Subject: Robotic tending cell for our turning sites

Hello,

We run CNC lathes on our customers' premises and build and maintain the equipment ourselves. We need a robotic cell that takes blanks from a pallet, loads the lathe and puts the finished parts back. With it come a driverless pallet carrier and a stand where people fill the pallets. We expect 60 sets a year.

The blanks are aluminium, 75 mm in diameter and 195 mm long, and come out at 64 to 70 mm. A pallet should hold at least 25. The cell needs two pallet places; supply one pallet per set. The tool flange must follow ISO 9409-1-50-4-M6 and carry 20 kg, gripping tool included. The carrier must lift 500 kg, and it stops within 10 mm of its mark.

The lathes have closed roofs and a door facing the cell. Their front stands 600 mm behind the cell. The chuck axis lies across, up to 1 m behind the cell and 1.1 m above the floor. We can shift the cell sideways to suit, and we fence the gap to the lathe ourselves.

The cell with its operator panel must fit 2.6 m by 2.2 m of floor and, with the robot parked, pass a 2.3 m high door. The whole set may weigh 2,000 kg. Sites offer single-phase 230 V, 7 kW at most, and air at 6 bar.

Expect coolant mist, chips and two shifts a day. People walk past the front and both sides while it runs, so ISO 10218-2 and ISO 3691-4 apply. A gripped part must stay gripped if the air fails.

Our own sheet-metal and machine shop will build it. There is no money for steel moulds, dies or press tools. Our technicians must be able to replace any drive on site with catalogue parts. Please aim for a build cost under €75,000 a set.

Regards,
Head of Field Equipment

# The design

The lathe decides the robot. A gantry is the usual rival, but these lathes have closed roofs and a door at the front, so a vertical ram cannot get in. I take a six-axis arm on a plinth at the rear of the cell, between the pallets and the lathe. A complete bought arm would save design work, but its drives are not catalogue parts that a technician can change on site. So I build the arm from bought servos, reducers, brakes and encoders, and the shop makes the links and the parts that join them.

**Getting a pallet under the arm**

Two bays lie side by side in front of the plinth. A fork carrier would hold 500 kg about 400 mm ahead of its axle and would need some 400 kg of counterweight 500 mm behind it. A low carrier that drives under the pallet needs none. The deck therefore stands at 380 mm, with a slot 420 mm wide in each bay. The carrier's lid is at 245 mm, and its pedestal, 320 mm wide, runs in the slot.

The lift stroke is 60 mm. The first 30 mm close the gap to the pallet and the next 30 mm raise it. Its cones sit 18 mm deep in the locators, so they come 12 mm clear. Ramps on the carrier's pads catch a rail that is up to 13 mm off, and the cones have 20 mm of lead-in. Both cover the 10 mm stopping error. The loading stand carries the same locators at the same height.

One ball screw lifts; four synchronised screws would cost more and could jam if they ran out of step. With about 43 kg of table the screw carries 543 × 9.81 = 5.3 kN. The 400 W servo gives 1.27 N m × 80/18 × 2π/0.005 m × 0.85 = 6.0 kN. Four 30 mm rods take the tilt. A load 50 mm off centre makes 245 N m; over bush centres 80 mm apart, on four posts, that is 0.77 kN a bush.

On the deck, 5,000 N on four locators gives 1,250 N each. If one 80 × 40 × 6 rib carried its two locators alone over 1,114 mm, it would see about 22 MPa.

The pallet is slotted aluminium extrusion with a 6 by 5 grid, 30 pockets at 128 by 101 mm. At that spacing the open gripper fingers pass the neighbouring blanks by 3 mm.

**Carrying 20 kg to the chuck**

The farthest blank is 780 mm aside and 1,127 mm forward of the arm's axis, 1,371 mm away. With the shoulder 75 mm ahead of that axis, an upper arm of 840 mm and a forearm of 890 mm, set 215 mm up, reach 1,831 mm to the wrist centre.

The worst torque is at the shoulder with the arm stretched level. With estimated link masses and the payload's centre 163 mm beyond the flange, it is (20 × 2.02 + 33 × 0.42 + 33 × 0.90 + 12 × 1.45 + 4 × 1.76) × 9.81, about 1,060 N m. A 2.5 kW servo on a 161 to 1 cycloidal reducer gives 9.5 × 161 × 0.8 = 1,220 N m. One more kilogram at the elbow costs 8 N m, so the four links above the shoulder are cast in aluminium A356. Foot and turret do not load that joint and are ductile iron.

The other joints follow:

- J1 carries no weight. At full stretch it turns roughly 170 kg m², so 950 N m reaches 185°/s in about 0.6 s. It uses the same servo as J2, which saves a spare.
- J3 needs about 360 N m and has 560.
- J4 and J5 need 20 × 9.81 × 0.263 = 52 N m and have 118 and 70.
- J6 turns a blank held 191 mm off its axis, 4.4 N m, and has 25.

J1 to J3 use cycloidal reducers whose own bearings carry the joint. J4 to J6 use hollow strain wave units, because air and leads must pass through the wrist. A rotary union with slip ring sits behind the tool, so no lead twists with J6. The main harness, 26 mm thick, rises through J1 in a tube of 50 mm bore, then runs outside the upper arm in two clamps, with free loops at J2 and J3.

The tool has three gripper stations at 120°. One gripper suits finished parts and two suit blanks, so the arm can take a part out and put a blank in without leaving the lathe. Springs close them and air opens them.

**What the shop can make**

At 60 sets a year and without steel moulds or dies, the links are sand castings from a foundry. They carry draft and 3 mm of machining stock, and mating bores are cut in one clamping where they must align. Machining them from solid would waste most of each block, which the cost aim rules out. Base, stand and chassis are mainly laser-cut S235, welded. The arm's seat is faced and reamed after welding, because welding moves it. Small plastic covers are printed in PA12; the large turret hood and the carrier's skirts are vacuum-formed ABS.

**People beside it**

Steel panels stand at the sides, 2,070 mm high from front to rear, each with 5 mm polycarbonate in its one window. A top edge that sloped to 640 mm at the rear, or a second window without a pane, would let a hand in. The arm turns between the panels folded up, and only its safety zones hold it to that: with a blank it needs about 750 mm from its axis, and they stand 944 mm away. Two pairs of light curtains, 900 mm apart, each span both bays from panel to panel. The front pair guards while the arm works over the pallets, and the rear pair while a pallet is changed. During a change a scanner watches both bays at 790 mm, above the blanks of a raised pallet at 708 mm. The carrier has a scanner at each end.

The amplifiers and controls stand on two drawers in the plinth, behind gaskets and filter fans. They slide out to the rear and need about 450 mm of the 600 mm there.

**Building and servicing**

The base is welded, coated and levelled first. Turret, J1 reducer and foot are joined on the bench and lowered onto two dowels. The links follow outward, with the harness pulled through joint by joint. Panels, hoods, console and drawers close the cell; carrier and stand are built apart. For service, the front and rear hoods draw off and bare the foot's bolts and plugs. Two zero marks on each axis allow it to be set again after a drive is changed.

**Against the email**

- Blanks and finished parts: met. The jaws close on 72 to 88 mm and 62 to 72 mm.
- Pallet of 25, two places: met, 30 pockets and two bays.
- 20 kg at the ISO flange: met on static torque at full stretch, with estimated link masses and the present J4 and J6 drives; the sum must be repeated for the actuators that replace them. The flange has the standard's holes, its 31.5 mm recess and its 63 mm outside diameter. To reach round J6's output it needs 80 mm, which at the front would miss the standard by 17 mm, so that width stays in a collar 8 mm behind the front.
- Reach: met for the farthest blank, 1,371 mm from the arm's axis, and for the chuck, 1,260 mm behind it, against 1,831 mm. The size of the lathe's door opening must still be asked for, as the tool has to pass it with a blank. J1 stops at 170° each way, so with the chuck 1 m behind, and the arm not folded back over itself, the wrist works at least 175 mm off the cell's centre line. Clearance at every pocket is to be tested.
- 500 kg lift: met by the drive, and by the pedestal on this sum: with the load shared evenly, a bracket of 5 mm would see about 195 MPa against 235, and uneven seating would use that up. The brackets are therefore 8 mm thick: that gives 195 × (5/8)² = 76 MPa, or 152 if only four of the eight carry.
- 10 mm stopping error: the lead-ins cover a straight offset; the sideways push on the pads under 500 kg, and a twisted approach, are to be tested.
- Floor space: met, 2.32 by 1.93 m over console, rails and handles. Door: met, 2.07 m.
- Mass: not shown. The estimate is 1,830 kg, and the screens described below bring it to about 1,865 of the 2,000. The new J4 and J6 actuators and the carrier's charger must be added to the sum before release, and the set is to be weighed.
- 230 V and 7 kW: to be tested. The arm's motors add up to 7.95 kW, so they must not all run at rating together. The motion controller has to be set to cap their total so that the whole cell, with the carrier on charge, stays within 7 kW, which may slow the fastest moves. The charger's draw is needed for that sum.
- Air at 6 bar: met, as the rotary union bears 8. Grip without air: springs close the jaws, with 350 N on a finished part of up to 2.0 kg and 1,000 N on a blank of 2.3 kg. Whether that holds wet metal through the fastest move and stop has to be worked out, then tested.
- Mist, chips and two shifts: to be tested, once the life of the reducers and the lift screw has been calculated.
- Standards: missed as it stands. The side panels are closed up to 2,070 mm, but a raised hand can still reach over that edge, and the folded arm swings a blank past at about the same height, 1,000 − 750 = 250 mm in from the panel's outer face. The safety zones cannot keep it further off, or the arm could not turn. Each panel needs a screen on top, up to 2,500 mm, bolted on once the cell is through the door; in 3 mm sheet the two add about 35 kg. The rest is to be assessed, the curtains first: the front row of blanks stands only 308 mm behind the front pair, whose bars run from 470 to 1,570 mm. The arm's stopping time, and a hand under or over the bars, must be checked against that distance before release.
- No steel moulds, dies or press tools: met; the castings need patterns and core boxes, and the formed covers a form each.
- Any drive replaced on site with catalogue parts: met for the motors and reducers of J1, J2, J3 and J5, the wheels and the lift, though J1's gear pair is our own part. Missed for J4 and J6: their motors are bonded in, on rotor shafts that we make, so they need a bench. Both need catalogue hollow actuators, bolted in whole; their size, bore and mass have to be worked out, and the elbow and wrist castings will change with them.
- €75,000: not costed, so it needs a priced parts list before release. Shared servos, cast links and a single lift screw serve it.

The catalogue actuators for J4 and J6 are not yet in the model: it still has the bonded motors with their castings. It also lacks the screens on top of the side panels and the carrier's charger.

One hazard and one trade-off remain. The upper arm would meet the deck at 115° of J2's 155°, and only the safety zones prevent it. That stays open: J2 needs a fixed stop ahead of that angle, as J1 has at its ends. The console's bracket is rigid, so the screen cannot be turned to the operator.

design.py (build123d, millimetres) builds the pieces and their assembly, and ends with product, the parts list, where each made piece names the folder of its shop programs. Its other words: bodies: what moves as one, the first standing still; joins: how the copies of a body hold; joints: a tree, each at 0 in the pose drawn; stops: copies that meet at the end of a range; couples: gears, screws, belts and cables; cables: drawn only; order: each copy with the way it comes from, and how far; show: about six seconds of the product at work; beside: lies by the product; carries: the load of its use; yearly: how many are made in a year; spec: the ratings, loads, sizes and flows of such a product; drives: what moves each axis; tools: tool points with their payload. Part 1 of 7:

FILE: design.py
"""Machine tending cell: a six-axis arm between two side panels, a pallet carrier and a loading stand."""

import functools
import math
from bisect import bisect
from collections import namedtuple
from itertools import accumulate

from build123d import *


# ---------------------------------------------------------------- base of the cell
HALF_WIDTH, DEPTH, DECK_Z = 1000, 1750, 380
DECK_T, WALL_T, SHEET_T = 16, 15, 3
UNDER_DECK = DECK_Z - DECK_T
BASE_X = HALF_WIDTH - SHEET_T
INNER_X = BASE_X - WALL_T
BAY_X, BAY_Y, SLOT_WIDTH, SLOT_END = 460, 565, 420, 755
WING_X, TONGUE_X = BAY_X + SLOT_WIDTH / 2, BAY_X - SLOT_WIDTH / 2
APRON_Z, LEG_Z, LEG_X = 323, 75, 916
PLINTH_Y, FLOOR_Z, FLOOR_T, BULKHEAD_X = 1130, 117, 8, 230  # floor and bulkheads
FLOOR_TOP = FLOOR_Z + FLOOR_T
PLINTH_INSIDE = DEPTH - PLINTH_Y - 2 * WALL_T
RIB_X, RIB_SECTION = (130, 790), (80, 40, 6)
FOOT_BLOCK, FOOT_BLOCK_T, FOOT_PAD, FOOT_HEIGHT = 35, 20, 58, 112
REAR_FOOT_Y = (1210, 1715)
ARM_PLATE, ARM_PLATE_T, ARM_PLATE_STOCK = (480, 420), 25, 30  # it bridges both bulkheads
HOOD_Z, HOOD_Y, HOOD_COVE, HOOD_HOLE = 585, 1226, 150, 264
HOOD_SCREW_X, HOOD_LIP_Y, HOOD_SKIRT_Z = (90, 480, 870), 1045, 356
HOOD_SEAM_X, HOOD_LEDGE = 300, (40, 470)
DRAWER_X, DRAWER_WIDTH, DRAWER_DEPTH, DRAWER_TOP, DRAWER_T = 610, 640, 420, 329, 5
RUNNER, RUNNER_X, RUNNER_SCREW_PITCH = (45, 400, 13), 212, 170
DRAWER_Z, DRAWER_MIDDLE = FLOOR_TOP + RUNNER[2], (FLOOR_TOP + DRAWER_TOP) / 2
DRAWER_OPENING = (DRAWER_WIDTH + 4, DRAWER_TOP - FLOOR_TOP)
DRAWER_FRONT, DRAWER_GASKET_T, DRAWER_GAP = (DRAWER_OPENING[0] + 56, DRAWER_OPENING[1] + 32), 3, 2
FAN_X, FAN_HOLE, FAN_SCREW_PITCH, HANDLE_PITCH = 225, 125, 136, 120
RISER_X, RISER_Y, WALL_PORT_D = 265, (1390, 1490), 28  # where the arm's cables pass the deck
POWER_CABLE_D, CABLE_D, AIR_TUBE_D, GROMMET_WALL = 26, 16, 6, 3.5
FEED_X, FEED_Y = 968, (1180, 1215, 1250)  # where mains and air pass between the plinth and the right panel
GLAND_X, GLAND_THREAD = 962, (25, 1.5)  # the two mains cables are clamped where they pass the deck
LOCATOR_PITCH, LOCATOR_D, LOCATOR_H = (776, 580), 48, 50
CONE_D, CONE_TIP, CONE_H, CONE_FLANGE, CONE_PLAY = 42, 2, 18, 5, 0.3  # 20 of lead-in for the carrier's docking error

# ---------------------------------------------------------------- side panels, as corners (y, z, radius)
PANEL_CORE = 50
PANEL_T = PANEL_CORE + 2 * SHEET_T
PANEL_X = HALF_WIDTH - PANEL_T / 2
ARCH = [(DEPTH, DECK_Z), (DEPTH, 2070, 100), (0, 2070, 300), (0, DECK_Z)]
SKIRT_Z = 36
PANEL_SKIRT = [(0, 180), (65, 180, 6), (88, 312, 40), (1023, 312, 12), (1058, 78, 50), (1130, SKIRT_Z, 30), (DEPTH, SKIRT_Z, 12)]
WINDOW = [(120, 503, 225), (900, 503, 220), (900, 1510, 400), (552, 1937, 170), (120, 1937, 170)]
PANE_T, PANE_RIM, PANE_FRAME_T, PANE_BEAD_T = 5, 22, 6, 3
PANE_SCREW_COUNT, PANE_SCREW_INSET, PANE_NOTCH = 20, 12.5, 10
LINER_SEAM_Z = 750
SILL_T, PANEL_SCREW_Y = 8, (150, 420, 690, 1070)
KICK_RAIL, KICK_RAIL_Y, KICK_RAIL_Z = (20, 25), (1240, 1650), 20
SKIRTING = (8, HOOD_LIP_Y - 17, 20)
CURTAIN_Y, CURTAIN_Z, CURTAIN_LENGTH, CURTAIN_BAR = (55, 955), 470, 1100, 30
CURTAIN_SCREW_Z = (CURTAIN_Z - 10, CURTAIN_Z + CURTAIN_LENGTH + 10)
CURTAIN_CABLE_Z, GROMMET_D, WELD_NUT_PILOT = CURTAIN_Z - 40, 14, 6.9
BAY_SCANNER, SCANNER_SHELF_T = (45, 1075, 700), 5  # from the left panel's inner face, y and z; it scans above the blanks of a lifted pallet

# ---------------------------------------------------------------- console, as (x, z) from its lower left corner
CONSOLE_AT, CONSOLE_DEPTH, CONSOLE_T, CONSOLE_BACK = (1018, -12, 1003), 86, 2, 6
CONSOLE = [(0, 0, 60), (150, 0, 60), (185, 150, 24), (282, 150, 18), (282, 606, 18), (0, 606, 18)]
SCREEN, SCREEN_AT = (272, 438), (141, 380)
BUTTONS, STOP_BUTTON = [(40, 120), (108, 120), (40, 54)], (105, 46)
GRIP_X, GRIP_D, GRIP_LENGTH = 238, 42, 128
GRIP_PAD, BRACKET_PAD_H = (34, 50, 5), 160
CONSOLE_POST_D, CONSOLE_POSTS = 12, [(74, 86), (20, 590), (262, 590), (262, 168)]
BRACKET_Z, BRACKET_H, BRACKET_T, BRACKET_PORT_D = 1460, 120, 12, 22
BRACKET_SCREWS = [(x, BRACKET_Z - CONSOLE_AT[2] + z) for x in (18, 58) for z in (-40, 40)]

# ---------------------------------------------------------------- pallet
RAIL, RAIL_SLOT = 45, 10
PALLET_Z, FRAME_PITCH = DECK_Z + LOCATOR_H + CONE_FLANGE, 105
TRAY = (752, 556)
BLANK_D, BLANK_H, BLANK_CHAMFER, GRID, GRID_PITCH = 75, 195, 3, (6, 5), (128, 101)
EMPTY_POCKETS = [(2, 2), (3, 2)]
SPACER_Y, FRAME_SPACER_D = 200, 22
TRAY_DOWEL_D, TRAY_DOWELS = 6, [(16, s * 245) for s in (-1, 1)]  # in the middle rail, beside its slot

# ---------------------------------------------------------------- loading stand
STAND_HALF, STAND_LENGTH, STAND_Y, STAND_T = 500, 1100, -2050, 6
STAND_RIB_SECTION, STAND_RIB_Y, WING_RIB_X = (60, 30, 3), -420, 430
STAND_SLOT, STAND_APRON_Z, STAND_LEG, STAND_LEG_Z = 640, 342, 70, 88

# ---------------------------------------------------------------- carrier, about its own centre
CARRIER_Y, CARRIER_HALF, CARRIER_NOSE, NOSE_R, CORNER_R = -785, 340, 480, 640, 85
CORNER_AT = (CARRIER_HALF - CORNER_R, math.sqrt((NOSE_R - CORNER_R) ** 2 - (CARRIER_HALF - CORNER_R) ** 2) + CARRIER_NOSE - NOSE_R)
NOSE_ANGLE = math.degrees(math.asin(CORNER_AT[0] / (NOSE_R - CORNER_R)))
CHASSIS_T, CHASSIS_Z, CHASSIS_X, CHASSIS_Y = 8, 30, 270, 215
LID_Z, LID_T, HATCH, HATCH_Y = 245, 10, (110, 70), -415
LID_SCREWS = [(sx * 235, sy * 150) for sx in (-1, 1) for sy in (-1, 1)]
# The scanners look out at z = 200 through the slot under the lid. What crosses that plane lies within |x| + |y| = SCAN_WALL, behind both fields of 270 degrees.
SCAN_SILL, SCAN_WALL, SCAN_WALL_APEX, SKIRT_TAB, BAY_COVER_T = 188, 415, 388, 100, 2
COVER_POST_D, COVER_POSTS = 16, [(s * 298, CHASSIS_Y) for s in (-1, 1)]
WHEEL_D, WHEEL_W, WHEEL_X, WHEEL_RIM = 180, 46, 290, 150
SKIRT_T, SKIRT_Z_RANGE, SKIRT_SEAM, BUMPER = 3.4, (CHASSIS_Z + 0.5, 234), CORNER_AT[1] + 8, 8
SKIRT = [(-BUMPER, 10), (-BUMPER, 44, 14), (0, 56, 10), (0, 165, 10), (24, 171, 5), (24, 250)]  # as (inset, z), before it is trimmed
ARCH_R, LAMP_ANGLES, LAMP_Z, SCANNER_NOTCH = WHEEL_D / 2 + 28, (13, 70), (62, 76), (46, 156)
LUG_HOLE, LUG_W, SIDE_LUG_Y, CORNER_LUG_ANGLE, NOSE_LUG_ANGLE = 40, 20, (140, 290), 32, 13
CARRIER_STOP_ANGLE, CARRIER_STOP_Z = 9, 125
CURVED_WALL = SKIRT_T + 0.2
CASTOR_AT, CASTOR_H, CASTOR_D, CASTOR_TRAIL, CASTOR_HOLES = (190, 345), 100, 75, 30, (61.5, 51.5)
BRIDGE_T, SCANNER_Y, GUSSET_X = 10, 425, 100
BRIDGE_Z = CASTOR_H + BRIDGE_T
TABLE_D, TABLE_Z, TABLE_T, LIFT_STROKE = 406, 247, 15, 60
TABLE_GUARD_T, TABLE_GUARD_H, TABLE_RECESS = 5, LIFT_STROKE - 8, 2
GUIDE_AT, GUIDE_D, GUIDE_BUSH, GUIDE_TOP, GUIDE_SPAN = 118, 30, (38, 40), 225, 120  # two bushes in each post, over that span
GUIDE_POST_D, GUIDE_FLANGE, GUIDE_PCD, GUIDE_PILOT, THRUST_PILOT = 50, (80, 10), 66, 46, 44
LIFT_BASE_Z, LIFT_BASE_T, LIFT_MOTOR_Z, LIFT_BELT_SPAN = 62, 15, 68, 130.5
LID_POST_D, LID_POST_H = 20, LID_Z - LID_T - CHASSIS_Z
LIFT_SPACER_D, LIFT_SPACERS = 18, [(s * x, y) for s in (-1, 1) for x, y in ((45, -70), (45, 95), (168, -GUIDE_AT), (168, GUIDE_AT))]
SCREW_D, SCREW_LEAD, SCREW_SHOULDER, NUT_Z, NUT_PCD = 25, 5, 112, 124, 51
NUT_LENGTH = 41
SCREW_TOP = NUT_Z + NUT_LENGTH + LIFT_STROKE
LIFT_PULLEYS, WRIST_PULLEY = (18, 80), 64  # teeth
PEDESTAL_H, PEDESTAL_R, PEDESTAL_WEB, PEDESTAL_W, PEDESTAL_T = 150, 143, 88, 40, 8
TOP_T, TOP_PLATE = 8, [(180, 190), (212, 245), (212, 275), (176, 300)]
TOP_SCREWS = (0, 45, 135, 180, 225, 315)
PAD, PAD_RAMP, PAD_PLAY, PAD_HOLES = (96, 22, 14), 10, 3, [(s * 30, -4) for s in (-1, 1)]
PAD_OFF_RAIL = RAIL / 2 + PAD_PLAY + PAD[1] / 2
PADS = ([(sx * 150, sy * (LOCATOR_PITCH[1] / 2 - PAD_OFF_RAIL), 90 - 90 * sy) for sx in (-1, 1) for sy in (-1, 1)]
        + [(sx * PAD_OFF_RAIL, sy * 195, 90 * sx) for sx in (-1, 1) for sy in (-1, 1)])  # x, y and the turn that brings each ramp to its rail

# ---------------------------------------------------------------- arm
ARM_Y, SHOULDER_OUT, SHOULDER_UP, UPPER_ARM, ELBOW_UP, FOREARM, WRIST = 1490, 75, 425, 840, 215, 890, 100
FOOT_AT = Vector(0, ARM_Y, DECK_Z + ARM_PLATE_T)
TURRET_AT = FOOT_AT + (0, 0, 195)
SHOULDER_AT = FOOT_AT + (0, -SHOULDER_OUT, SHOULDER_UP)
ELBOW_AT = SHOULDER_AT + (0, 0, UPPER_ARM)
WRIST_AT = ELBOW_AT + (0, -FOREARM, ELBOW_UP)
STOCK, DRAFT, TOOLING_SINK = 3, 2, 23
FOOT_SIDE, FOOT_FLANGE, FOOT_BOLTS, FOOT_TOP, FOOT_CEILING, FOOT_PAD_Y = 343, 25, 276, 143, 121, 155
TURRET_D, TURRET_H, J1_MOTOR_ANGLE = 284, 90, 36
DRUM_FLAT, DRUM_FLAT_TURNS = 129, (0, -35)  # one flat clears the upper arm and the other lets the harness pass under it
STOP_LUG, STOP_LUG_Y, STOP_LUG_TOP, DOG_T, DOG_H, DOG_TONGUE = (24, 22), 142, 149, 10, 34, (18, 24)  # they meet at 171 degrees of J1
MARK_D, MARK_DEPTH = 3.2, 1.5
SHOULDER_Z, SHOULDER_R, SHOULDER_X = SHOULDER_AT.Z - TURRET_AT.Z, 120, (-85, -25)
GEAR_MODULE, GEAR_TEETH, PINION_TEETH, GEAR_Z, GEAR_FACE = 2, 84, 24, 38, 22
BACKLASH, GEAR_SPAN = 0.12, GEAR_MODULE * (GEAR_TEETH + PINION_TEETH) / 2
TUBE_D, TUBE_BORE, SEAL_D = 60, 50, 80
LINK_X, LINK_MID, LINK_FACE, LINK_WEB, LINK_WELL = -135, -158, -226, 22, 142
# rows along the upper arm: height, front and rear edge, outer and inner face, fullness, widest line
UPPER_ARM_ROWS = [(z, y0, y1, x0, x1, 5, LINK_MID) for z, y0, y1, x0, x1 in (
    (-112, -112, 112, -230, -130), (30, -106, 128, -230, -130), (150, -62, 172, -232, -134), (360, -8, 200, -234, -138),
    (540, -14, 172, -232, -138), (680, -52, 128, -230, -134), (810, -94, 102, -230, -130), (938, -98, 98, -230, -130))]
CORE_PRINT, CORE_HOLES = (50, 44, -156, -110), [(78, 250), (92, 420), (60, 590)]
CLAMPS = [(104, 62, -14), (72, 700, 14)]  # y, z and lean of the two cable clamps
HARNESS_D, CLAMP_REACH, CLAMP_X, CLAMP_T = 26, 72, -234, 6
CLIP_RISE, CLIP_REACH, CLIP_T, HARNESS_BRACKET_T = 20, 26, 3, 4
ELBOW_R, ELBOW_X, J3_MOTOR_X, NECK_X = 98, (-91, 30), -35, -62
BARREL_R, BARREL_Y = 115, (-295, -150)
J4_SEAT_Y, J4_WALL_Y = -278, (-200, -188)
COLLAR_D, COLLAR_T = 150, 8
BOX_HALF, BOX_REAR, BOX_Z, BOX_T, BOX_PEAK = 85, 100, (128, 366), 2, (36, 20, 26)
BOX_RIM, BOX_RIM_T = 12, 5
HOOD_WINDOW, HOOD_WINDOW_AT, HOOD_WINDOW_LEAN = (90, 30), (76, -12), 54
RIM_X, CHEEK_X, CHEEK_R, FOREARM_SEAM = -70, -53, 78, 257
FOREARM_END = FOREARM + J4_SEAT_Y - 25 - COLLAR_T
# rows along the forearm from the wrist: distance, half height, far side
FOREARM_ROWS = [(50, 54, -54), (68, 54, -52), (98, 55, -26), (175, 58, -8), (225, 60, 32), (268, 61, 60), (340, 64, 64), (FOREARM_END + 2 * STOCK, 76, 73)]
COVER_SCREWS = [(y, s * z) for y, z in ((130, 44), (235, 48), (400, 55), (540, 62)) for s in (-1, 1)]
CABLE_TIE = (114, 0)
COVER_GASKET_T, COVER_GAP, COVER_LAP = 1, 0.8, 8
J5_FACE_X, J5_BELT_X, J5_BELT_SPAN, MOTOR_PLATE_T = -50, -90, 300, 6
MOTOR_PLATE_SCREWS = [(J5_BELT_SPAN + sy * 32, sz * 46) for sy in (-1, 1) for sz in (-1, 1)]
WRIST_R, WRIST_TAIL, J6_SEAT, J6_WALL = 50, 32, 69, (9, -1)
J5_PILOT_DEPTH, J5_BEARING, J5_PORT_D = 2, (25, 37), 24
AXLE, AXLE_SEAT, AXLE_FLANGE, AXLE_PCD, PULLEY_GUARD_D = (28, 21), 10, (46, 4), 37, 68
FLANGE_D, FLANGE_T, FLANGE_PCD, FLANGE_PILOT = 63, 12, 50, 31.5  # ISO 9409-1-50-4-M6
FLANGE_COLLAR = (80, 4)  # reaches round J6's output, behind the standard's front
ADAPTER_D, ADAPTER_H, HUB_D, HUB_H, HUB_DISC, HUB_FLAT, HUB_PCD = 112, 80, 124, 128, 24, 36, 100
HUB_BORE, GRIPPER_STATION = 36, 83
UNION, UNION_FLANGE, UNION_PCD, UNION_STEM, UNION_SOCKET = (44, 53), (68, 5), 56, (18, 71), 5

# ---------------------------------------------------------------- bought units
Reducer = namedtuple("Reducer", "od flange pcd screws m body depth face out_d out_pcd out_screws out_m shaft bore in_d in_pcd in_m tail")
J1_REDUCER = Reducer(250, 22, 233, 12, 10, 199, 21, 52, 176, 140, 8, 12, 80, 66, 110, 94, 6, 10)
J2_REDUCER = Reducer(204, 24, 186, 12, 8, 170, 30, 50, 150, 118, 12, 10, 40, 0, 0, 0, 0, 22)
J3_REDUCER = Reducer(183, 20, 167, 12, 8, 150, 26, 44, 130, 100, 8, 10, 36, 0, 0, 0, 0, 22)
J4_REDUCER = Reducer(147, 11, 132, 12, 5, 115, 32.5, 25, 97, 72, 12, 5, 44, 36, 54, 45, 4, 7)
J5_REDUCER = Reducer(142, 8, 132, 12, 5, 122, 1, 28, 110, 96, 4, 6, 38, 30, 54, 47, 3, 5)
J6_REDUCER = Reducer(95, 8, 84, 12, 3, 74, 25.5, 19, 62, 46, 8, 4, 26, 21, 34, 27.5, 3, 7)
J5_OUTPUT_SCREWS = [(sy * 20, sz * math.sqrt((J5_REDUCER.out_pcd / 2) ** 2 - 20 ** 2)) for sy in (-1, 1) for sz in (-1, 1)]
DOWEL_LENGTH = {12: 30, 10: 30, 6: 14, 5: 22, 4: 12}  # an output's dowel is as thick as its screws
DOWEL_PLAY, DOWEL_FLOAT = 0.02, 1  # across a dowel's slot, and along it
DOWEL_HOSTS = {J4_REDUCER: "Forearm collar-1", J6_REDUCER: "Tool flange-1"}
PRESSURE_RING_T, PRESSURE_RING_BORE = 5, 76
GREASE_WAYS, GREASE_WAY_D = [(s * 32, 0) for s in (-1, 1)], 12  # through the reducers of J2 and J3
DRAIN_THREAD, DRAIN_DEPTH, DRAIN_PLUG_H = (10, 1), 11, 8  # DIN 906
Servo = namedtuple("Servo", "frame flange length pilot pcd m shaft reach key")
BIG_SERVO = Servo(130, 12, 215, 110, 145, 8, 22, 55, 6)
ELBOW_SERVO = Servo(100, 10, 190, 95, 115, 8, 19, 45, 6)
SMALL_SERVO = Servo(60, 8, 118, 50, 70, 5, 14, 24, 5)
# a built-in drive behind a reducer: motor, bearing, brake and encoder on one hollow shaft
Drive = namedtuple("Drive", "stator gap rotor stack drum journal bore bearing brake brake_h brake_pcd wall circlip")
J4_DRIVE = Drive(100, 75, 62, 15, 30, 35, 28, 47, 84, 20, 74, (38.5, 50.5), (33, 1.5))  # the last: DIN 471 groove and ring
J6_DRIVE = Drive(70, 51, 40, 10, 22, 20, 15, 32, 54, 16, 46, (27.5, 37.5), (19, 1.2))
STATOR_SHOULDER, JOURNAL_FLAT, ENCODER_H, BEARING_W = 1.2, 1, 9, 7
Gripper = namedtuple("Gripper", "d height jaw_at stroke force")
LARGE_GRIPPER, SMALL_GRIPPER = Gripper(90, 46, 30, 8, 1000), Gripper(60, 61, 22, 5, 350)
GRIPPER_FOOT_D, GRIPPER_FOOT_T, GRIPPER_PCD = 82, 12, 70
JAW, JAW_RISE, JAW_ANGLES, JAW_SCREW_PITCH, JAW_PINION_R = (22, 14), 4, (270, 30, 150), 11, 5
BOARD, BOARD_HOLES, BOARD_STAND = (84, 60, 1.6), (75, 51), 8
CASES = {  # width, depth, height
    "Main amplifier": (86, 190, 168), "Wrist amplifier": (56, 190, 150), "Branch breakers": (72, 86, 78), "Braking resistor": (60, 190, 90),
    "Motor terminals": (150, 50, 80), "Encoder terminals": (150, 50, 80), "Signal terminals": (150, 50, 80), "Motion controller": (70, 190, 160),
    "Safety controller": (68, 120, 112), "Circuit protector": (44, 86, 90), "Power supply": (62, 130, 124), "Supply breaker": (24, 86, 78),
    "Contactor": (45, 86, 92), "Mains filter": (60, 160, 70), "Breaker": (36, 86, 78), "Valve block": (66, 84, 58), "Harness junction": (84, 48, 52),
    "Battery": (150, 450, 75), "Charge contactor": (40, 70, 48), "Fuse box": (44, 110, 48), "Carrier controller": (150, 110, 62), "Carrier driver": (70, 110, 45),
    "Charging contacts": (120, 50, 11)}
LUG_T, LUG_REACH, TERMINAL_ROW = 3.6, 7, -295
DRIVE_ROW = {"Main amplifier": (-265, -159, -53), "Wrist amplifier": (38, 114, 190), "Branch breakers": (270,)}
CONTROL_ROW = {"Motion controller": (-275,), "Safety controller": (-195,), "Circuit protector": (-35,), "Power supply": (28,), "Supply breaker": (82,),
               "Contactor": (128, 180), "Mains filter": (240,), "Breaker": (295,)}
UNITS = {  # where the cases stand on their drawers, shelf or bridges: x, y and turn; those in a drawer's row have their terminals behind
    **{name: [(x, TERMINAL_ROW + CASES[name][1] / 2, 180) for x in row] for name, row in {**DRIVE_ROW, **CONTROL_ROW}.items()},
    "Braking resistor": [(-190, -378, -90)], "Motor terminals": [(40, -378, 0)], "Encoder terminals": [(200, -378, 0)], "Signal terminals": [(-180, -378, 0)],
    "Valve block": [(-34, 150, 0)], "Harness junction": [(28, 52, 0)], "Battery": [(-28, 298, -90)], "Charge contactor": [(246, 290, 0)], "Fuse box": [(242, -298, 0)],
    "Carrier controller": [(-192, -298, 0)], "Carrier driver": [(x, -298, 0) for x in (-78, 0, 78)], "Charging contacts": [(0, 410, 0)]}
DRIVE_UNITS, CONTROL_UNITS = (*DRIVE_ROW, "Braking resistor", "Motor terminals", "Encoder terminals"), (*CONTROL_ROW, "Signal terminals")
DRAWER_BOARDS, CARRIER_BOARD, SHELF_BOARD = [(-108, -170), (-108, -260)], (165, -290), (38, 175)
SHELF_UNITS, REAR_UNITS, FRONT_UNITS = ("Valve block", "Harness junction"), ("Battery", "Charge contactor"), ("Carrier controller", "Carrier driver", "Fuse box")
EARTH_WASHER_T, EARTH_LUG_T, EARTH_M, MAIN_EARTH_M = 1.2, 1, 4, 6  # the arm's earth screws, and those of the cell
EARTH_EYES = {4: (8, 4.3), 6: (11, 6.4)}  # outside and bore of a DIN 6798 washer
DRAWER_EARTH, BULKHEAD_EARTHS, PANEL_EARTH_Y, CONSOLE_EARTH = (300, -395), [(y, 35) for y in range(-270, -150, 30)], 820, (18, 545)
FOOT_EARTH, TURRET_EARTH, ELBOW_EARTH, FOREARM_EARTH, WRIST_EARTH = (70, 0), (0, -95), (56, 0), (92, 16), (31.5, 0)

PITCH = {3: 0.5, 4: 0.7, 5: 0.8, 6: 1, 8: 1.25, 10: 1.5, 12: 1.75, 16: 2}
CLEAR = {3: 3.4, 4: 4.5, 5: 5.5, 6: 6.6, 8: 9, 10: 11, 12: 13.5, 16: 17.5}
HEAD = {3: 5.5, 4: 7, 5: 8.5, 6: 10, 8: 13, 10: 16, 12: 18, 16: 24}
KEY = {3: 2.5, 4: 3, 5: 4, 6: 5, 8: 6, 10: 8, 12: 10, 16: 14}
SEAT_PLAY, DOWEL_GRIP, LEAD_IN, FIT = 0.04, 0.02, 0.8, True
EDGE_BREAK = 0.3  # on the long cut edges that a hand meets
JOURNAL_GRIP, BEARING_PLAY, GRINDING_STOCK = 0.01, 0.02, 0.2  # k5 under a ring that spins, H7 round one that stands
X, Y, Z = Vector(1, 0, 0), Vector(0, 1, 0), Vector(0, 0, 1)
ON_BASE = (Align.CENTER, Align.CENTER, Align.MIN)
CENTRE = [(0, 0)]


# ================================================================ features
def facing(origin, normal):
    """A work plane whose first axis is x, or y if it faces along x."""
    return Plane(origin=origin, x_dir=Y if abs(normal.X) > 0.5 else X, z_dir=normal)


def level(z, normal=Z):
    return facing((0, 0, z), normal)


def polar(r, angle):
    return r * math.cos(math.radians(angle)), r * math.sin(math.radians(angle))


def shifted(centre, r, angle):
    return tuple(c + v for c, v in zip(centre, polar(r, angle)))


def ring(pcd, count, start=0):
    return [polar(pcd / 2, start + 360 * k / count) for k in range(count)]


def corners(width, length, x=0, y=0):
    return [(x + sx * width / 2, y + sy * length / 2) for sx in (-1, 1) for sy in (-1, 1)]


def spots(plane, points):
    return [plane.location * Pos(*point) for point in points]


def rod(plane, d, z0, z1, points=CENTRE, mode=Mode.ADD):
    with Locations(*spots(plane.offset(z0), points)):
        Cylinder(d / 2, z1 - z0, align=ON_BASE, mode=mode)


def cone(plane, d0, d1, z0, z1, points=CENTRE, mode=Mode.ADD):
    with Locations(*spots(plane.offset(z0), points)):
        Cone(d0 / 2, d1 / 2, z1 - z0, align=ON_BASE, mode=mode)


def block(x0, x1, y0, y1, z0, z1, mode=Mode.ADD):
    with Locations((x0, y0, z0)):
        Box(x1 - x0, y1 - y0, z1 - z0, align=Align.MIN, mode=mode)


def holes(plane, points, d, depth):
    rod(plane, d, -depth, 0, points, Mode.SUBTRACT)


def tapped(plane, points, m, depth):
    """Blind threads, with three pitches of drilled hole under them."""
    holes(plane, points, m, depth)
    holes(plane, points, round(m - PITCH[m] + 0.01, 1), depth + 3 * PITCH[m])


def countersunk(plane, points, m, depth):
    """Holes for ISO 10642 screws."""
    holes(plane, points, CLEAR[m], depth)
    cone(plane, CLEAR[m], 2.24 * m, (CLEAR[m] - 2.24 * m) / 2, 0, points, Mode.SUBTRACT)


def tooling_holes(plane, points, depth):
    """Holes by which a casting is screwed to the mill's plate, sunk so that the cutter passes over the heads."""
    holes(plane, points, CLEAR[6], depth)
    cone(plane, CLEAR[6], TOOLING_SINK, (CLEAR[6] - TOOLING_SINK) / 2, 0, points, Mode.SUBTRACT)


def zero_mark(plane, at=(0, 0)):
    holes(plane, [at], MARK_D, MARK_DEPTH)


def drain_port(plane, length):
    """Lets spent grease out of the room between a reducer and its motor."""
    m, pitch = DRAIN_THREAD
    holes(plane, CENTRE, m, DRAIN_DEPTH)
    holes(plane, CENTRE, m - pitch, length)


def path(points, inset=0.0, closed=True):
    """Lines and arcs through corners (u, v) or (u, v, radius), moved to their left by inset."""
    at, runs = [Vector(p[0], p[1]) for p in points], []
    for k, here in enumerate(at):
        before, after = (here - at[k - 1]), (at[(k + 1) % len(at)] - here)
        if not closed and k in (0, len(at) - 1):
            runs.append([here + Z.cross((after if k == 0 else before).normalized()) * inset])
            continue
        before, after = before.normalized(), after.normalized()
        turn = math.atan2(before.cross(after).Z, before.dot(after))
        left, side = Z.cross(before + after).normalized(), math.copysign(1, turn)
        tip = here + left * (inset / math.cos(turn / 2))
        r = points[k][2] - side * inset if len(points[k]) > 2 else 0
        reach, rise = r * math.tan(abs(turn) / 2), r / math.cos(turn / 2) - r
        runs.append([tip - before * reach, tip + left * (side * rise), tip + after * reach] if r > 0 else [tip])
    edges = []
    for k, run in enumerate(runs):
        if (closed or k) and (run[0] - runs[k - 1][-1]).length > 1e-4:
            edges.append(Edge.make_line(runs[k - 1][-1], run[0]))
        if len(run) == 3:
            edges.append(Edge.make_three_point_arc(*run))
    return edges


def outline(points, inset=0.0):
    """The face inside corners that run anticlockwise."""
    return Face(Wire(path(points, inset)))


def strip(points, thickness):
    """The section of a bent sheet that lies to the left of the corners."""
    one, other = path(points, 0, False), path(points, thickness, False)
    return Face(Wire([*one, Edge.make_line(one[-1] @ 1, other[-1] @ 1), *other, Edge.make_line(other[0] @ 0, one[0] @ 0)]))


def opened(points, gap=0.5, share=0.5):
    """A closed outline as a strip's path, with a seam at that share of its last side."""
    a, b = Vector(*points[-1][:2]), Vector(*points[0][:2])
    seam, half = a + (b - a) * share, (b - a).normalized() * (gap / 2)
    return [tuple(seam + half)[:2], *points, tuple(seam - half)[:2]]


def mirrored(points):
    """The whole of a symmetric outline from its right half."""
    return points + [(-p[0], *p[1:]) for p in reversed(points) if p[0]]


def prism(plane, face, z0, z1, mode=Mode.ADD, taper=0):
    extrude(plane.offset(z0) * face, amount=abs(z1 - z0), dir=plane.z_dir * math.copysign(1, z1 - z0), mode=mode, taper=taper)


def oblong(width, length, radius=0, x=0, y=0):
    return [(x + sx * width / 2, y + sy * length / 2, radius)[: 3 if radius else 2] for sx, sy in ((-1, -1), (1, -1), (1, 1), (-1, 1))]


def turned(profile, plane=Plane.XY, mode=Mode.ADD):
    """Revolves corners (r, z) about the plane's normal."""
    revolve(plane * (Plane.XZ * outline(profile)), Axis(plane.origin, plane.z_dir), mode=mode)


def drafted(plane, points, z0, z1, inset=0.0, mode=Mode.ADD):
    """A prism that narrows from z0 to z1 by the foundry's draft."""
    lean = abs(z1 - z0) * math.tan(math.radians(DRAFT))
    loft([plane.offset(z0) * outline(points, inset), plane.offset(z1) * outline(points, inset + lean)], ruled=True, mode=mode)


def ridged(y0, y1, half):
    """The plan of a casting that parts at x = 0, with draft on both ends."""
    rise = half * math.tan(math.radians(1.5))
    return outline([(-half, y0), (0, y0 - rise), (half, y0), (half, y1), (0, y1 + rise), (-half, y1)])


def machined(seats):
    """Cuts faces and bores into a casting: (floor, diameter or corners, height above the floor). A FIT gets a lead-in."""
    for floor, size, height, *is_fit in seats:
        if isinstance(size, list):
            prism(floor, outline(size), 0, height, Mode.SUBTRACT)
        else:
            rod(floor, size, 0, height, mode=Mode.SUBTRACT)
        if is_fit:
            cone(floor, size, size + 2 * LEAD_IN, height - LEAD_IN, height, mode=Mode.SUBTRACT)


def break_edges(wires):
    """As a hand beveller leaves the outlines and the larger openings of a cut piece."""
    chamfer([edge for wire in wires if wire.length > 200 for edge in wire.edges() if edge.length > SHEET_T + EDGE_BREAK], EDGE_BREAK)


def dressed(across):
    """A last feature for a cut piece: the edges of its two outermost faces across an axis are broken."""
    def finish(blank):
        @functools.wraps(blank)
        def make():
            with BuildPart() as piece:
                add(blank())
                faces = piece.faces().sort_by(across)
                break_edges(faces[0].wires() + faces[-1].wires())
            return piece.part
        make.blank = blank
        return make
    return finish


def gear_face(teeth):
    """Involute teeth of 20 degrees, with one tooth on +x."""
    pitch_r = GEAR_MODULE * teeth / 2
    base, tip, root = pitch_r * math.cos(math.radians(20)), pitch_r + GEAR_MODULE, pitch_r - 1.25 * GEAR_MODULE
    involute = lambda r: math.degrees(math.sqrt(max(r / base, 1) ** 2 - 1) - math.acos(min(base / r, 1)))
    half = lambda r: 90 / teeth - math.degrees(BACKLASH / 2 / pitch_r) + involute(pitch_r) - involute(r)
    radii, edges = [root + (tip - root) * k / 5 for k in range(6)], []
    for k in range(teeth):
        a, step = 360 * k / teeth, 360 / teeth
        rise, fall = [polar(r, a - half(r)) for r in radii], [polar(r, a + half(r)) for r in reversed(radii)]
        edges += [Edge.make_spline([Vector(p) for p in rise]), Edge.make_three_point_arc(rise[-1], polar(tip, a), fall[0]),
                  Edge.make_spline([Vector(p) for p in fall]),
                  Edge.make_three_point_arc(fall[-1], polar(root, a + step / 2), polar(root, a + step - half(root)))]
    return Face(Wire(edges))


# ================================================================ sculpted bodies
def section(x, y0, y1, z0, z1, n, mid, slope, side):
    """The outline across X at x: y0 to y1 wide at height mid, z0 to z1 high. n: 2 an ellipse, 3 full, 6 nearly square; (above, below) if they differ. Both halves lean in from mid by slope, the draft."""
    y, half, edges = (y0 + y1) / 2, (y1 - y0) / 2, []
    for high, power in zip((z1 - mid, z0 - mid), n if isinstance(n, tuple) else (n, n)):
        if abs(high) < 1e-6:
            edges.append(Edge.make_line((x, y1, mid), (x, y0, mid)))
            continue
        lean = min(slope * abs(high), 0.6 * half)
        turns = [k * math.pi / 400 for k in range(401)]
        rise = [abs(math.sin(t)) ** (2 / power) if 0 < k < 400 else 0 for k, t in enumerate(turns)]
        fine = [Vector(x, y + (half - lean * r) * math.copysign(abs(math.cos(t)) ** (2 / power), math.cos(t)), mid + high * r) for t, r in zip(turns, rise)]
        run = [0, *accumulate((b - a).length for a, b in zip(fine, fine[1:]))]
        spots = [(bisect(run, s := run[-1] * k / 12) - 1, s) for k in range(1, 12)]
        points = [fine[0], *(fine[i] + (fine[i + 1] - fine[i]) * ((s - run[i]) / (run[i + 1] - run[i])) for i, s in spots), fine[-1]]
        ways = [Vector(0, -lean, way * high).normalized() * (run[-1] / 12) for way in (1, -1)]
        edges.append(Edge.make_spline(points, ways, parameters=list(range(13)), scale=False))
    return Wire([edges[side < 0], Edge.make_line((x, y0, mid), (x, y1, mid))] if side else edges)


def rounded(s, depth, how):
    """Rows that close the end s over depth: a "dome", a barrel about "y" or "z" (which narrows at its tip, for draft), or "flat" with an edge of that radius."""
    x, y0, y1, z0, z1, n, mid = s
    y, out = (y0 + y1) / 2, []
    for f in (0.12, 0.2, 0.3, 0.4, 0.5, 0.6, 0.7, 0.8, 0.87, 0.93, 0.97, 0.99, 1):
        fy, fz = {"dome": (f, f), "y": (1, f), "z": (f, 1 - (1 - f) ** 4 * 1.3), "flat": (1, 1)}[how]
        edge = abs(depth) * (1 - f) * (how == "flat")
        out.append((x + depth * (1 - math.sqrt(1 - f * f)), y + (y0 - y) * fy + edge, y + (y1 - y) * fy - edge, mid + (z0 - mid) * fz + edge, mid + (z1 - mid) * fz - edge, n, mid))
    return out


def even(rows):
    """Rows at even steps, on curves that pass through the given ones and never overshoot them: a loft through uneven sections bulges."""
    flat = [(*r[:5], *(r[5] if isinstance(r[5], tuple) else (r[5], r[5])), r[6]) for r in rows]
    steps = [math.hypot(b[0] - a[0], max(abs(v - u) for u, v in zip(a[1:5], b[1:5]))) for a, b in zip(flat, flat[1:])]
    rates = [[(v - u) / h for u, v in zip(a, b)] for a, b, h in zip(flat, flat[1:], steps)]
    slopes = [rates[0], *([2 * p * q / (p + q) if p * q > 0 else 0 for p, q in zip(a, b)] for a, b in zip(rates, rates[1:])), rates[-1]]
    out, count = [], min(max(round(sum(steps) / 15), 20), 40)
    for i in range(count):
        s, k = i * sum(steps) / (count - 1), 0
        while k < len(steps) - 1 and s > steps[k]:
            s, k = s - steps[k], k + 1
        t, h = s / steps[k], steps[k]
        r = [(1 + 2 * t) * (1 - t) ** 2 * a + t * (1 - t) ** 2 * h * p + t * t * (3 - 2 * t) * b + t * t * (t - 1) * h * q for a, b, p, q in zip(flat[k], flat[k + 1], slopes[k], slopes[k + 1])]
        out.append((*r[:5], (r[5], r[6]), r[7]))
    return out


def laid(rows, wall, start, end, past):
    rows = [(*r[:5], r[5] if len(r) > 5 else 2.5, r[6] if len(r) > 6 else (r[3] + r[4]) / 2) for r in rows]
    if wall:
        slope = lambda k, i: (rows[min(k + 1, len(rows) - 1)][i] - rows[max(k - 1, 0)][i]) / (rows[min(k + 1, len(rows) - 1)][0] - rows[max(k - 1, 0)][0])
        rows = [(r[0], *(r[i] + wall * math.hypot(1, slope(k, i)) * (1 if i % 2 else -1) for i in range(1, 5)), *r[5:]) for k, r in enumerate(rows)]
    for way, how in ((1, start), (-1, end)):
        first, rest = (rows[0], rows[1:]) if way > 0 else (rows[-1], rows[-2::-1])
        first = (first[0] + way * (wall if how else -past * bool(wall)), *first[1:])
        rows = ((rounded(first, way * max(how[0] - wall, 1), how[1]) if how else [first]) + rest)[::way]
    return even(rows)


def body(rows, wall=0.0, start=None, end=None, side=0, past=1.0, draft=1.5, at=Plane.XY):
    """A smooth solid along X through rows (x, y0, y1, z0, z1, n, mid); n and mid may be left off; mid = z0 (a flat bottom) is for solid bodies with square or dome ends only.
    start, end: (depth, "dome", "y", "z" or "flat") closes that end inside the first or last x, round or with an edge radius, and the next row lies further in than depth; None cuts it square and leaves it open.
    With wall: the room inside, which runs past an open end. side: 1 or -1 gives only what lies above or below mid; a room then reaches 1 past it, so that a half shell is the one less the other. at: where X, Y and Z lie."""
    rows = [(*r[:6], r[6] - side * bool(wall)) for r in laid(rows, wall, start, end, past)]
    near = [(rows[max(k - 1, 0)], rows[min(k + 1, len(rows) - 1)]) for k in range(len(rows))]
    steep = [min(math.hypot(1, max(abs(b[1] - a[1]), abs(b[2] - a[2])) / (b[0] - a[0])), 4) for a, b in near]
    return Solid.make_loft([at * section(*r, math.tan(math.radians(draft)) * s, side) for r, s in zip(rows, steep)])


# ================================================================ base of the cell
LOCATORS = [p for s in (-1, 1) for p in corners(*LOCATOR_PITCH, s * BAY_X, BAY_Y)]
PALLET_SENSORS = [(s * (BAY_X - LOCATOR_PITCH[0] / 2), BAY_Y) for s in (-1, 1)]
PANEL_SCREWS = [(s * PANEL_X, y) for s in (-1, 1) for y in PANEL_SCREW_Y]
HOOD_SCREWS = [s * x for s in (-1, 1) for x in HOOD_SCREW_X]
FRONT = Plane.XZ  # (x, z), looking toward -y
SIDE = Plane.YZ  # (y, z), looking toward +x
CABLE_Z = 338  # cables run under the deck at this height
MAINS_AT, INTERFACE_AT = (120, 200), (20, 200)  # on the rear wall
AIR_SET_AT, ISOLATOR_AT = (972, 800), (972, 1100)  # y, z on the outside of the right panel
WALL_UNIT_LUG, WALL_UNIT_HOLE, SWITCH_PAD = 35, 40, (90, 64, 5)
WALL_UNIT_SCREWS = [(y + s * WALL_UNIT_LUG, z) for y, z in (AIR_SET_AT, ISOLATOR_AT) for s in (-1, 1)]
WALL_PORTS = [(s * x, CABLE_Z) for s in (-1, 1) for x in (PALLET_SENSORS[1][0], 950)]
DECK_PORTS = {  # by the diameter of what passes
    POWER_CABLE_D: [(-RISER_X, RISER_Y[1])], AIR_TUBE_D: [(RISER_X, RISER_Y[1])],
    CABLE_D: [(s * RISER_X, RISER_Y[0]) for s in (-1, 1)] + [(FEED_X, FEED_Y[1])]}
MAINS_GLANDS = [(GLAND_X, y) for y in FEED_Y[::2]]
DRAWER_SCREWS = corners(DRAWER_FRONT[0] - 28, DRAWER_OPENING[1] - 40) + [(0, s * (DRAWER_OPENING[1] / 2 + 8)) for s in (-1, 1)]
RUNNERS = [(s * RUNNER_X, -10 - RUNNER[1] / 2) for s in (-1, 1)]
RUNNER_SCREWS, SLIDE_SCREWS = [(0, k * RUNNER_SCREW_PITCH) for k in (-1, 0, 1)], [(0, y) for y in (-120, 150)]
FAN_SCREWS, HANDLE_SCREWS = corners(FAN_SCREW_PITCH, FAN_SCREW_PITCH), [(s * HANDLE_PITCH / 2, 0) for s in (-1, 1)]


def lugs(name):
    """The two screws of each electrical case of that name."""
    return [shifted((x, y), s * (CASES[name][1] / 2 + LUG_REACH), turn + 90) for x, y, turn in UNITS[name] for s in (-1, 1)]


def about(centres, points):
    return [(x + u, y + v) for x, y in centres for u, v in points]


@dressed(Axis.Z)
def make_deck():
    slot = lambda x: [(x - SLOT_WIDTH / 2, 0), (x - SLOT_WIDTH / 2, SLOT_END, SLOT_WIDTH / 2), (x + SLOT_WIDTH / 2, SLOT_END, SLOT_WIDTH / 2), (x + SLOT_WIDTH / 2, 0)]
    top = level(DECK_T)
    with BuildPart() as deck:
        prism(Plane.XY, outline([(-BASE_X, 0), *slot(-BAY_X), *slot(BAY_X), (BASE_X, 0), (BASE_X, DEPTH), (-BASE_X, DEPTH)]), 0, DECK_T)
        holes(top, LOCATORS, CLEAR[10], DECK_T)
        holes(top, PANEL_SCREWS, 10.5, DECK_T)
        holes(top, PALLET_SENSORS, 12, DECK_T)
        holes(top, [(x, HOOD_LIP_Y) for x in HOOD_SCREWS], 6, DECK_T)
        holes(top, [(s * PANEL_X, y) for s in (-1, 1) for y in CURTAIN_Y], 22, DECK_T)
        holes(top, [(s * PANEL_X, PANEL_EARTH_Y + 4) for s in (-1, 1)], 26, DECK_T)  # room for each panel's earth lug
        holes(top, MAINS_GLANDS, GLAND_THREAD[0], DECK_T)
        for d, points in DECK_PORTS.items():
            holes(top, points, d + 2 * GROMMET_WALL, DECK_T)
    return deck.part


@dressed(Axis.Y)
def make_outer_leg():
    with BuildPart() as leg:
        prism(FRONT, outline([(WING_X, UNDER_DECK), (WING_X, APRON_Z, 30), (842, APRON_Z, 45), (868, LEG_Z, 20), (BASE_X, LEG_Z), (BASE_X, UNDER_DECK)]), -DECK_T / 2, DECK_T / 2)
    return leg.part


@dressed(Axis.Y)
def make_centre_leg():
    with BuildPart() as leg:
        prism(FRONT, outline(mirrored([(42, LEG_Z, 14), (66, APRON_Z, 50), (TONGUE_X, APRON_Z, 30), (TONGUE_X, UNDER_DECK)])), -DECK_T / 2, DECK_T / 2)
    return leg.part


def make_leg_web():
    with BuildPart() as web:
        prism(SIDE, outline([(0, 170), (14, 170), (90, UNDER_DECK - 14), (90, UNDER_DECK), (0, UNDER_DECK)]), -DECK_T / 2, DECK_T / 2)
    return web.part


@dressed(Axis.X)
def make_side_wall():
    with BuildPart() as wall:
        prism(SIDE, outline([(DECK_T, 190), (58, 190), (80, 318, 40), (1035, 318, 12), (1066, 90, 50), (1125, 60, 30), (DEPTH, 60), (DEPTH, UNDER_DECK), (DECK_T, UNDER_DECK)]), -WALL_T / 2, WALL_T / 2)
    return wall.part


def plinth_wall(lower_edge):
    return outline(mirrored([(790, lower_edge, 40), (880, 60, 20), (INNER_X, 60), (INNER_X, UNDER_DECK)]))


@dressed(Axis.Y)
def make_plinth_front():
    with BuildPart() as wall:
        prism(FRONT, plinth_wall(FLOOR_Z - 4), 0, -WALL_T)
        holes(FRONT, WALL_PORTS, WALL_PORT_D, WALL_T)
    return wall.part


@dressed(Axis.Y)
def make_plinth_rear():
    middles = [(s * DRAWER_X, DRAWER_MIDDLE) for s in (-1, 1)]
    with BuildPart() as wall:
        prism(FRONT, plinth_wall(FLOOR_Z - 17), 0, -WALL_T)
        for middle in middles:
            prism(FRONT, outline(oblong(*DRAWER_OPENING, 1.5, *middle)), 0, -WALL_T, Mode.SUBTRACT)
        holes(FRONT, about(middles, DRAWER_SCREWS), 6, WALL_T)
        holes(FRONT, [(x, HOOD_SKIRT_Z) for x in HOOD_SCREWS], 6, WALL_T)
        holes(FRONT, [MAINS_AT, INTERFACE_AT], 24, WALL_T)
    return wall.part


def make_plinth_floor():
    with BuildPart() as floor:
        prism(Plane.XY, outline(oblong(2 * INNER_X, PLINTH_INSIDE)), 0, FLOOR_T)
        holes(level(FLOOR_T), about(about([(s * DRAWER_X, PLINTH_INSIDE / 2 + WALL_T) for s in (-1, 1)], RUNNERS), RUNNER_SCREWS), CLEAR[4], FLOOR_T)
    return floor.part


def make_bulkhead():
    height = UNDER_DECK - FLOOR_TOP
    with BuildPart() as bulkhead:
        prism(SIDE, outline(oblong(PLINTH_INSIDE, height, 0, 0, height / 2)), -WALL_T / 2, WALL_T / 2)
        holes(SIDE.offset(WALL_T / 2), [(y, height / 2 + 25) for y in (-200, 0, 200)], 110, WALL_T)
        holes(SIDE.offset(WALL_T / 2), BULKHEAD_EARTHS, MAIN_EARTH_M, WALL_T)
    return bulkhead.part


RIB_LENGTH = PLINTH_Y - DECK_T
STAND_RIB_LENGTH = 2 * (STAND_HALF - STAND_T)

WING_RIB_LENGTH = STAND_LENGTH / 2 - STAND_T - STAND_RIB_Y - STAND_RIB_SECTION[0] / 2


def box_tube(width, height, wall, length):
    """A length of hollow section along z."""
    with BuildPart() as tube:
        prism(Plane.XY, outline(oblong(width, height, 2 * wall)), 0, length)
        prism(Plane.XY, outline(oblong(width, height, 2 * wall), wall), 0, length, Mode.SUBTRACT)
    return tube.part


def make_deck_rib():
    return box_tube(*RIB_SECTION, RIB_LENGTH)


def make_foot_block():
    with BuildPart() as nut:
        Box(FOOT_BLOCK, FOOT_BLOCK, FOOT_BLOCK_T, align=ON_BASE)
        holes(level(FOOT_BLOCK_T), CENTRE, 16, FOOT_BLOCK_T)
    return nut.part


FOOT_DOWELS, ARM_PLATE_TOOLING = [(s * 150, 0) for s in (-1, 1)], corners(400, 120) + corners(120, 340)


def arm_plate_blank(thickness=ARM_PLATE_STOCK):
    with BuildPart() as plate:
        prism(Plane.XY, outline(oblong(*ARM_PLATE, 20)), 0, thickness)
    return plate.part


def make_arm_plate():
    """Its top is faced and its dowel holes are reamed once it is welded on."""
    with BuildPart() as plate:
        add(arm_plate_blank(ARM_PLATE_T))
        holes(level(ARM_PLATE_T), corners(FOOT_BOLTS, FOOT_BOLTS), 16, ARM_PLATE_T)
        holes(level(ARM_PLATE_T), FOOT_DOWELS, 12 - DOWEL_GRIP, 20)
        tooling_holes(level(ARM_PLATE_T), ARM_PLATE_TOOLING, ARM_PLATE_T)
    return plate.part


HOOD_LIP_Z, HOOD_WIDTH = DECK_Z + SHEET_T, HALF_WIDTH - PANEL_T - 1
HOOD_BACK = [(DEPTH + SHEET_T, HOOD_SKIRT_Z - 10), (DEPTH + SHEET_T, HOOD_Z, 7)]
HOOD_FRONT = [(HOOD_Y, HOOD_Z, 30), (HOOD_Y, HOOD_LIP_Z, HOOD_COVE), (HOOD_LIP_Y - 15, HOOD_LIP_Z)]


def hood(corners_, x0, x1):
    """A length of the plinth's cover."""
    with BuildPart() as cover:
        prism(SIDE, strip(corners_, SHEET_T), x0, x1)
        holes(level(HOOD_Z), [(0, ARM_Y)], HOOD_HOLE, SHEET_T)
        holes(level(HOOD_LIP_Z), [(x, HOOD_LIP_Y) for x in HOOD_SCREWS], 7.5, SHEET_T)
        holes(FRONT.offset(-DEPTH), [(x, HOOD_SKIRT_Z) for x in HOOD_SCREWS], 7.5, SHEET_T)
    return cover.part


def outer_hood(side):
    return hood(HOOD_BACK + HOOD_FRONT, side * (HOOD_SEAM_X + 0.25), side * HOOD_WIDTH)


@dressed(Axis.X)
def make_hood():
    return outer_hood(1)


@dressed(Axis.X)
def make_left_hood():
    return outer_hood(-1)


@dressed(Axis.X)
def make_front_hood():
    """With the rear hood it closes round the arm; both draw off along y and bare the foot's bolts and plugs."""
    return hood([(ARM_Y - 0.25, HOOD_Z), *HOOD_FRONT], 0.25 - HOOD_SEAM_X, HOOD_SEAM_X - 0.25)


@dressed(Axis.X)
def make_rear_hood():
    return hood([*HOOD_BACK, (ARM_Y + 0.25, HOOD_Z)], 0.25 - HOOD_SEAM_X, HOOD_SEAM_X - 0.25)


def make_hood_ledge():
    """Welded under an outer hood's edge; the front and rear hoods lie on it."""
    with BuildPart() as ledge:
        Box(*HOOD_LEDGE, SHEET_T, align=ON_BASE)
    return ledge.part


def drawer(units, boards, earth):
    """A tray for electrical units, welded to its front."""
    top = level(DRAWER_T)
    with BuildPart() as tray:
        block(-DRAWER_WIDTH / 2, DRAWER_WIDTH / 2, -DRAWER_DEPTH, DRAWER_GAP, 0, DRAWER_T)
        holes(top, about(RUNNERS, SLIDE_SCREWS), CLEAR[4], DRAWER_T)
        holes(top, [p for name in units for p in lugs(name)], 4, DRAWER_T)
        holes(top, [earth], MAIN_EARTH_M, DRAWER_T)
        if boards:
            holes(top, about(boards, corners(*BOARD_HOLES)), 3, DRAWER_T)
    return tray.part


DRAWER_EARTHS = [(s * DRAWER_EARTH[0], DRAWER_EARTH[1]) for s in (1, -1)]
FANS = [(s * FAN_X, 0) for s in (-1, 1)]


def make_drive_drawer():
    return drawer(DRIVE_UNITS, [], DRAWER_EARTHS[0])


def make_control_drawer():
    return drawer(CONTROL_UNITS, DRAWER_BOARDS, DRAWER_EARTHS[1])


@dressed(Axis.Z)
def make_drawer_front():
    """Air passes it only through a filter fan and an exit filter."""
    top = level(DRAWER_T)
    with BuildPart() as front:
        prism(Plane.XY, outline(oblong(*DRAWER_FRONT, 6)), 0, DRAWER_T)
        for at in FANS:
            prism(Plane.XY, outline(oblong(FAN_HOLE, FAN_HOLE, 3, *at)), 0, DRAWER_T, Mode.SUBTRACT)
        holes(top, about(FANS, FAN_SCREWS), 4, DRAWER_T)
        holes(top, DRAWER_SCREWS, CLEAR[6], DRAWER_T)
        holes(top, HANDLE_SCREWS, CLEAR[5], DRAWER_T)
    return front.part


def make_drawer_gasket():
    with BuildPart() as gasket:
        prism(Plane.XY, outline(oblong(*DRAWER_FRONT, 6)), 0, DRAWER_GASKET_T)
        prism(Plane.XY, outline(oblong(*DRAWER_OPENING, 2)), 0, DRAWER_GASKET_T, Mode.SUBTRACT)
        holes(level(DRAWER_GASKET_T), DRAWER_SCREWS, CLEAR[6], DRAWER_GASKET_T)
    return gasket.part


def make_locator():
    r, mouth, throat, floor = LOCATOR_D / 2, CONE_D / 2 + CONE_PLAY, 7.3, LOCATOR_H - CONE_H - 2
    slope = CONE_H / ((CONE_D - CONE_TIP) / 2)
    with BuildPart() as cup:
        turned([(0, 0), (r, 0), (r, LOCATOR_H - 0.5), (r - 0.5, LOCATOR_H), (mouth, LOCATOR_H), (throat, LOCATOR_H - slope * (mouth - throat)), (throat, floor), (0, floor)])
        tapped(level(0, -Z), CENTRE, 10, 17)
    return cup.part


def make_stand_locator():
    return make_locator()


# ================================================================ side panels, about their middle plane
CURTAIN_SCREWS = [(y, z) for y in CURTAIN_Y for z in CURTAIN_SCREW_Z]
PANEL_BRACKET_SCREWS = [BRACKET_Z - 45, BRACKET_Z + 45]


def skin(points):
    with BuildPart() as sheet:
        prism(SIDE, outline(points), -SHEET_T / 2, SHEET_T / 2)
        prism(SIDE, outline(WINDOW, -0.2), -SHEET_T, SHEET_T, Mode.SUBTRACT)
    return sheet.part


@dressed(Axis.X)
def make_outer_skin():
    return skin(ARCH[1:-1] + PANEL_SKIRT)


@dressed(Axis.X)
def make_switch_skin():
    """The right panel's outer skin, which carries the main switch and the air set."""
    with BuildPart() as sheet:
        add(make_outer_skin.blank())
        holes(SIDE.offset(SHEET_T), WALL_UNIT_SCREWS, CLEAR[5], 2 * SHEET_T)
        holes(SIDE.offset(SHEET_T), [AIR_SET_AT, ISOLATOR_AT], WALL_UNIT_HOLE + 0.5, 2 * SHEET_T)
    return sheet.part


def make_switch_pad():
    """Welded behind the skin; takes the screws of the main switch or the air set."""
    width, height, thickness = SWITCH_PAD
    with BuildPart() as pad:
        prism(Plane.XY, outline(oblong(width, height, 6)), -thickness, 0)
        holes(Plane.XY, CENTRE, WALL_UNIT_HOLE + 2, thickness)
        holes(Plane.XY, [(s * WALL_UNIT_LUG, 0) for s in (-1, 1)], 5, thickness)
    return pad.part


@dressed(Axis.X)
def make_inner_skin():
    with BuildPart() as sheet:
        add(skin(ARCH))
        holes(SIDE.offset(SHEET_T), CURTAIN_SCREWS, WELD_NUT_PILOT + 0.1, 2 * SHEET_T)
        holes(SIDE.offset(SHEET_T), [(y, CURTAIN_CABLE_Z) for y in CURTAIN_Y], GROMMET_D, 2 * SHEET_T)
    return sheet.part


def make_edge_strip(console=False):
    with BuildPart() as edge:
        prism(SIDE, strip(ARCH, SHEET_T), -PANEL_CORE / 2, PANEL_CORE / 2)
        if console:
            holes(FRONT, [(0, z) for z in PANEL_BRACKET_SCREWS], CLEAR[8], SHEET_T)
            holes(FRONT, [(0, BRACKET_Z)], BRACKET_PORT_D, SHEET_T)
    return edge.part


def make_console_edge_strip():
    return make_edge_strip(True)


def make_bracket_pad():
    """Welded behind the edge strip; takes the console's bolts."""
    with BuildPart() as pad:
        prism(FRONT, outline(oblong(PANEL_CORE, BRACKET_PAD_H)), 0, -BRACKET_T)
        holes(FRONT, [(0, z - BRACKET_Z) for z in PANEL_BRACKET_SCREWS], 8, BRACKET_T)
        holes(FRONT, CENTRE, BRACKET_PORT_D, BRACKET_T)
    return pad.part


def make_sill():
    with BuildPart() as sill:
        block(-PANEL_CORE / 2, PANEL_CORE / 2, SHEET_T, DEPTH - SHEET_T, 0, SILL_T)
        holes(level(SILL_T), [(0, y) for y in PANEL_SCREW_Y], 8, SILL_T)
        holes(level(SILL_T), [(0, y) for y in CURTAIN_Y], 22, SILL_T)
        holes(level(SILL_T), [(0, PANEL_EARTH_Y)], MAIN_EARTH_M, SILL_T)
        holes(level(SILL_T), [(FEED_X - PANEL_X, FEED_Y[1])], CABLE_D + 2 * GROMMET_WALL + 5, SILL_T)
        holes(level(SILL_T), [(x - PANEL_X, y) for x, y in MAINS_GLANDS], CABLE_D + 4, SILL_T)
    return sill.part


def make_kick_rail():
    with BuildPart() as bar:
        block(-KICK_RAIL[0] / 2, KICK_RAIL[0] / 2, *KICK_RAIL_Y, 0, KICK_RAIL[1])
    return bar.part


def make_skirting():
    """Along the foot of the inner skin, up to the hood's lip."""
    with BuildPart() as bar:
        Box(*SKIRTING, align=(Align.CENTER, Align.MIN, Align.MIN))
    return bar.part


def make_scanner_bracket():
    """Under the bay scanner's middle; its leg lies on x = 0 and is welded to the panel behind the window."""
    out, t = BAY_SCANNER[0], SCANNER_SHELF_T
    with BuildPart() as bracket:
        prism(FRONT, strip([(out + 35, 0), (0, 0, 2 * t), (0, -50)], t), 95, -55)
        block(0, 2 * t + 2, -55, 55, -50, 0, Mode.SUBTRACT)
        prism(Plane.XY, outline([(out - 10, -95), (out + 35, -95), (out + 35, -50)]), -t, 0, Mode.SUBTRACT)
        holes(Plane.XY, [(out, u) for u, _ in SCANNER_SCREWS], 4, t)
    return bracket.part


def liner(window, seam=0.5):
    with BuildPart() as band:
        prism(SIDE, strip(opened(window, share=seam), SHEET_T), -PANEL_T / 2, PANEL_T / 2)
    return band.part


@dressed(Axis.X)
def make_window_liner():
    low, high = WINDOW[1][1], WINDOW[2][1]
    return liner(WINDOW[2:] + WINDOW[:2], (LINER_SEAM_Z - low) / (high - low))


PANE_BEAD_HOLE = 5.8  # ISO 273 coarse, for screws that stand far apart
PANE_SCREW_LINE = outline(WINDOW, PANE_SCREW_INSET).outer_wire()
PANE_SCREWS = [tuple(PANE_SCREW_LINE @ (k / PANE_SCREW_COUNT))[:2] for k in range(PANE_SCREW_COUNT)]
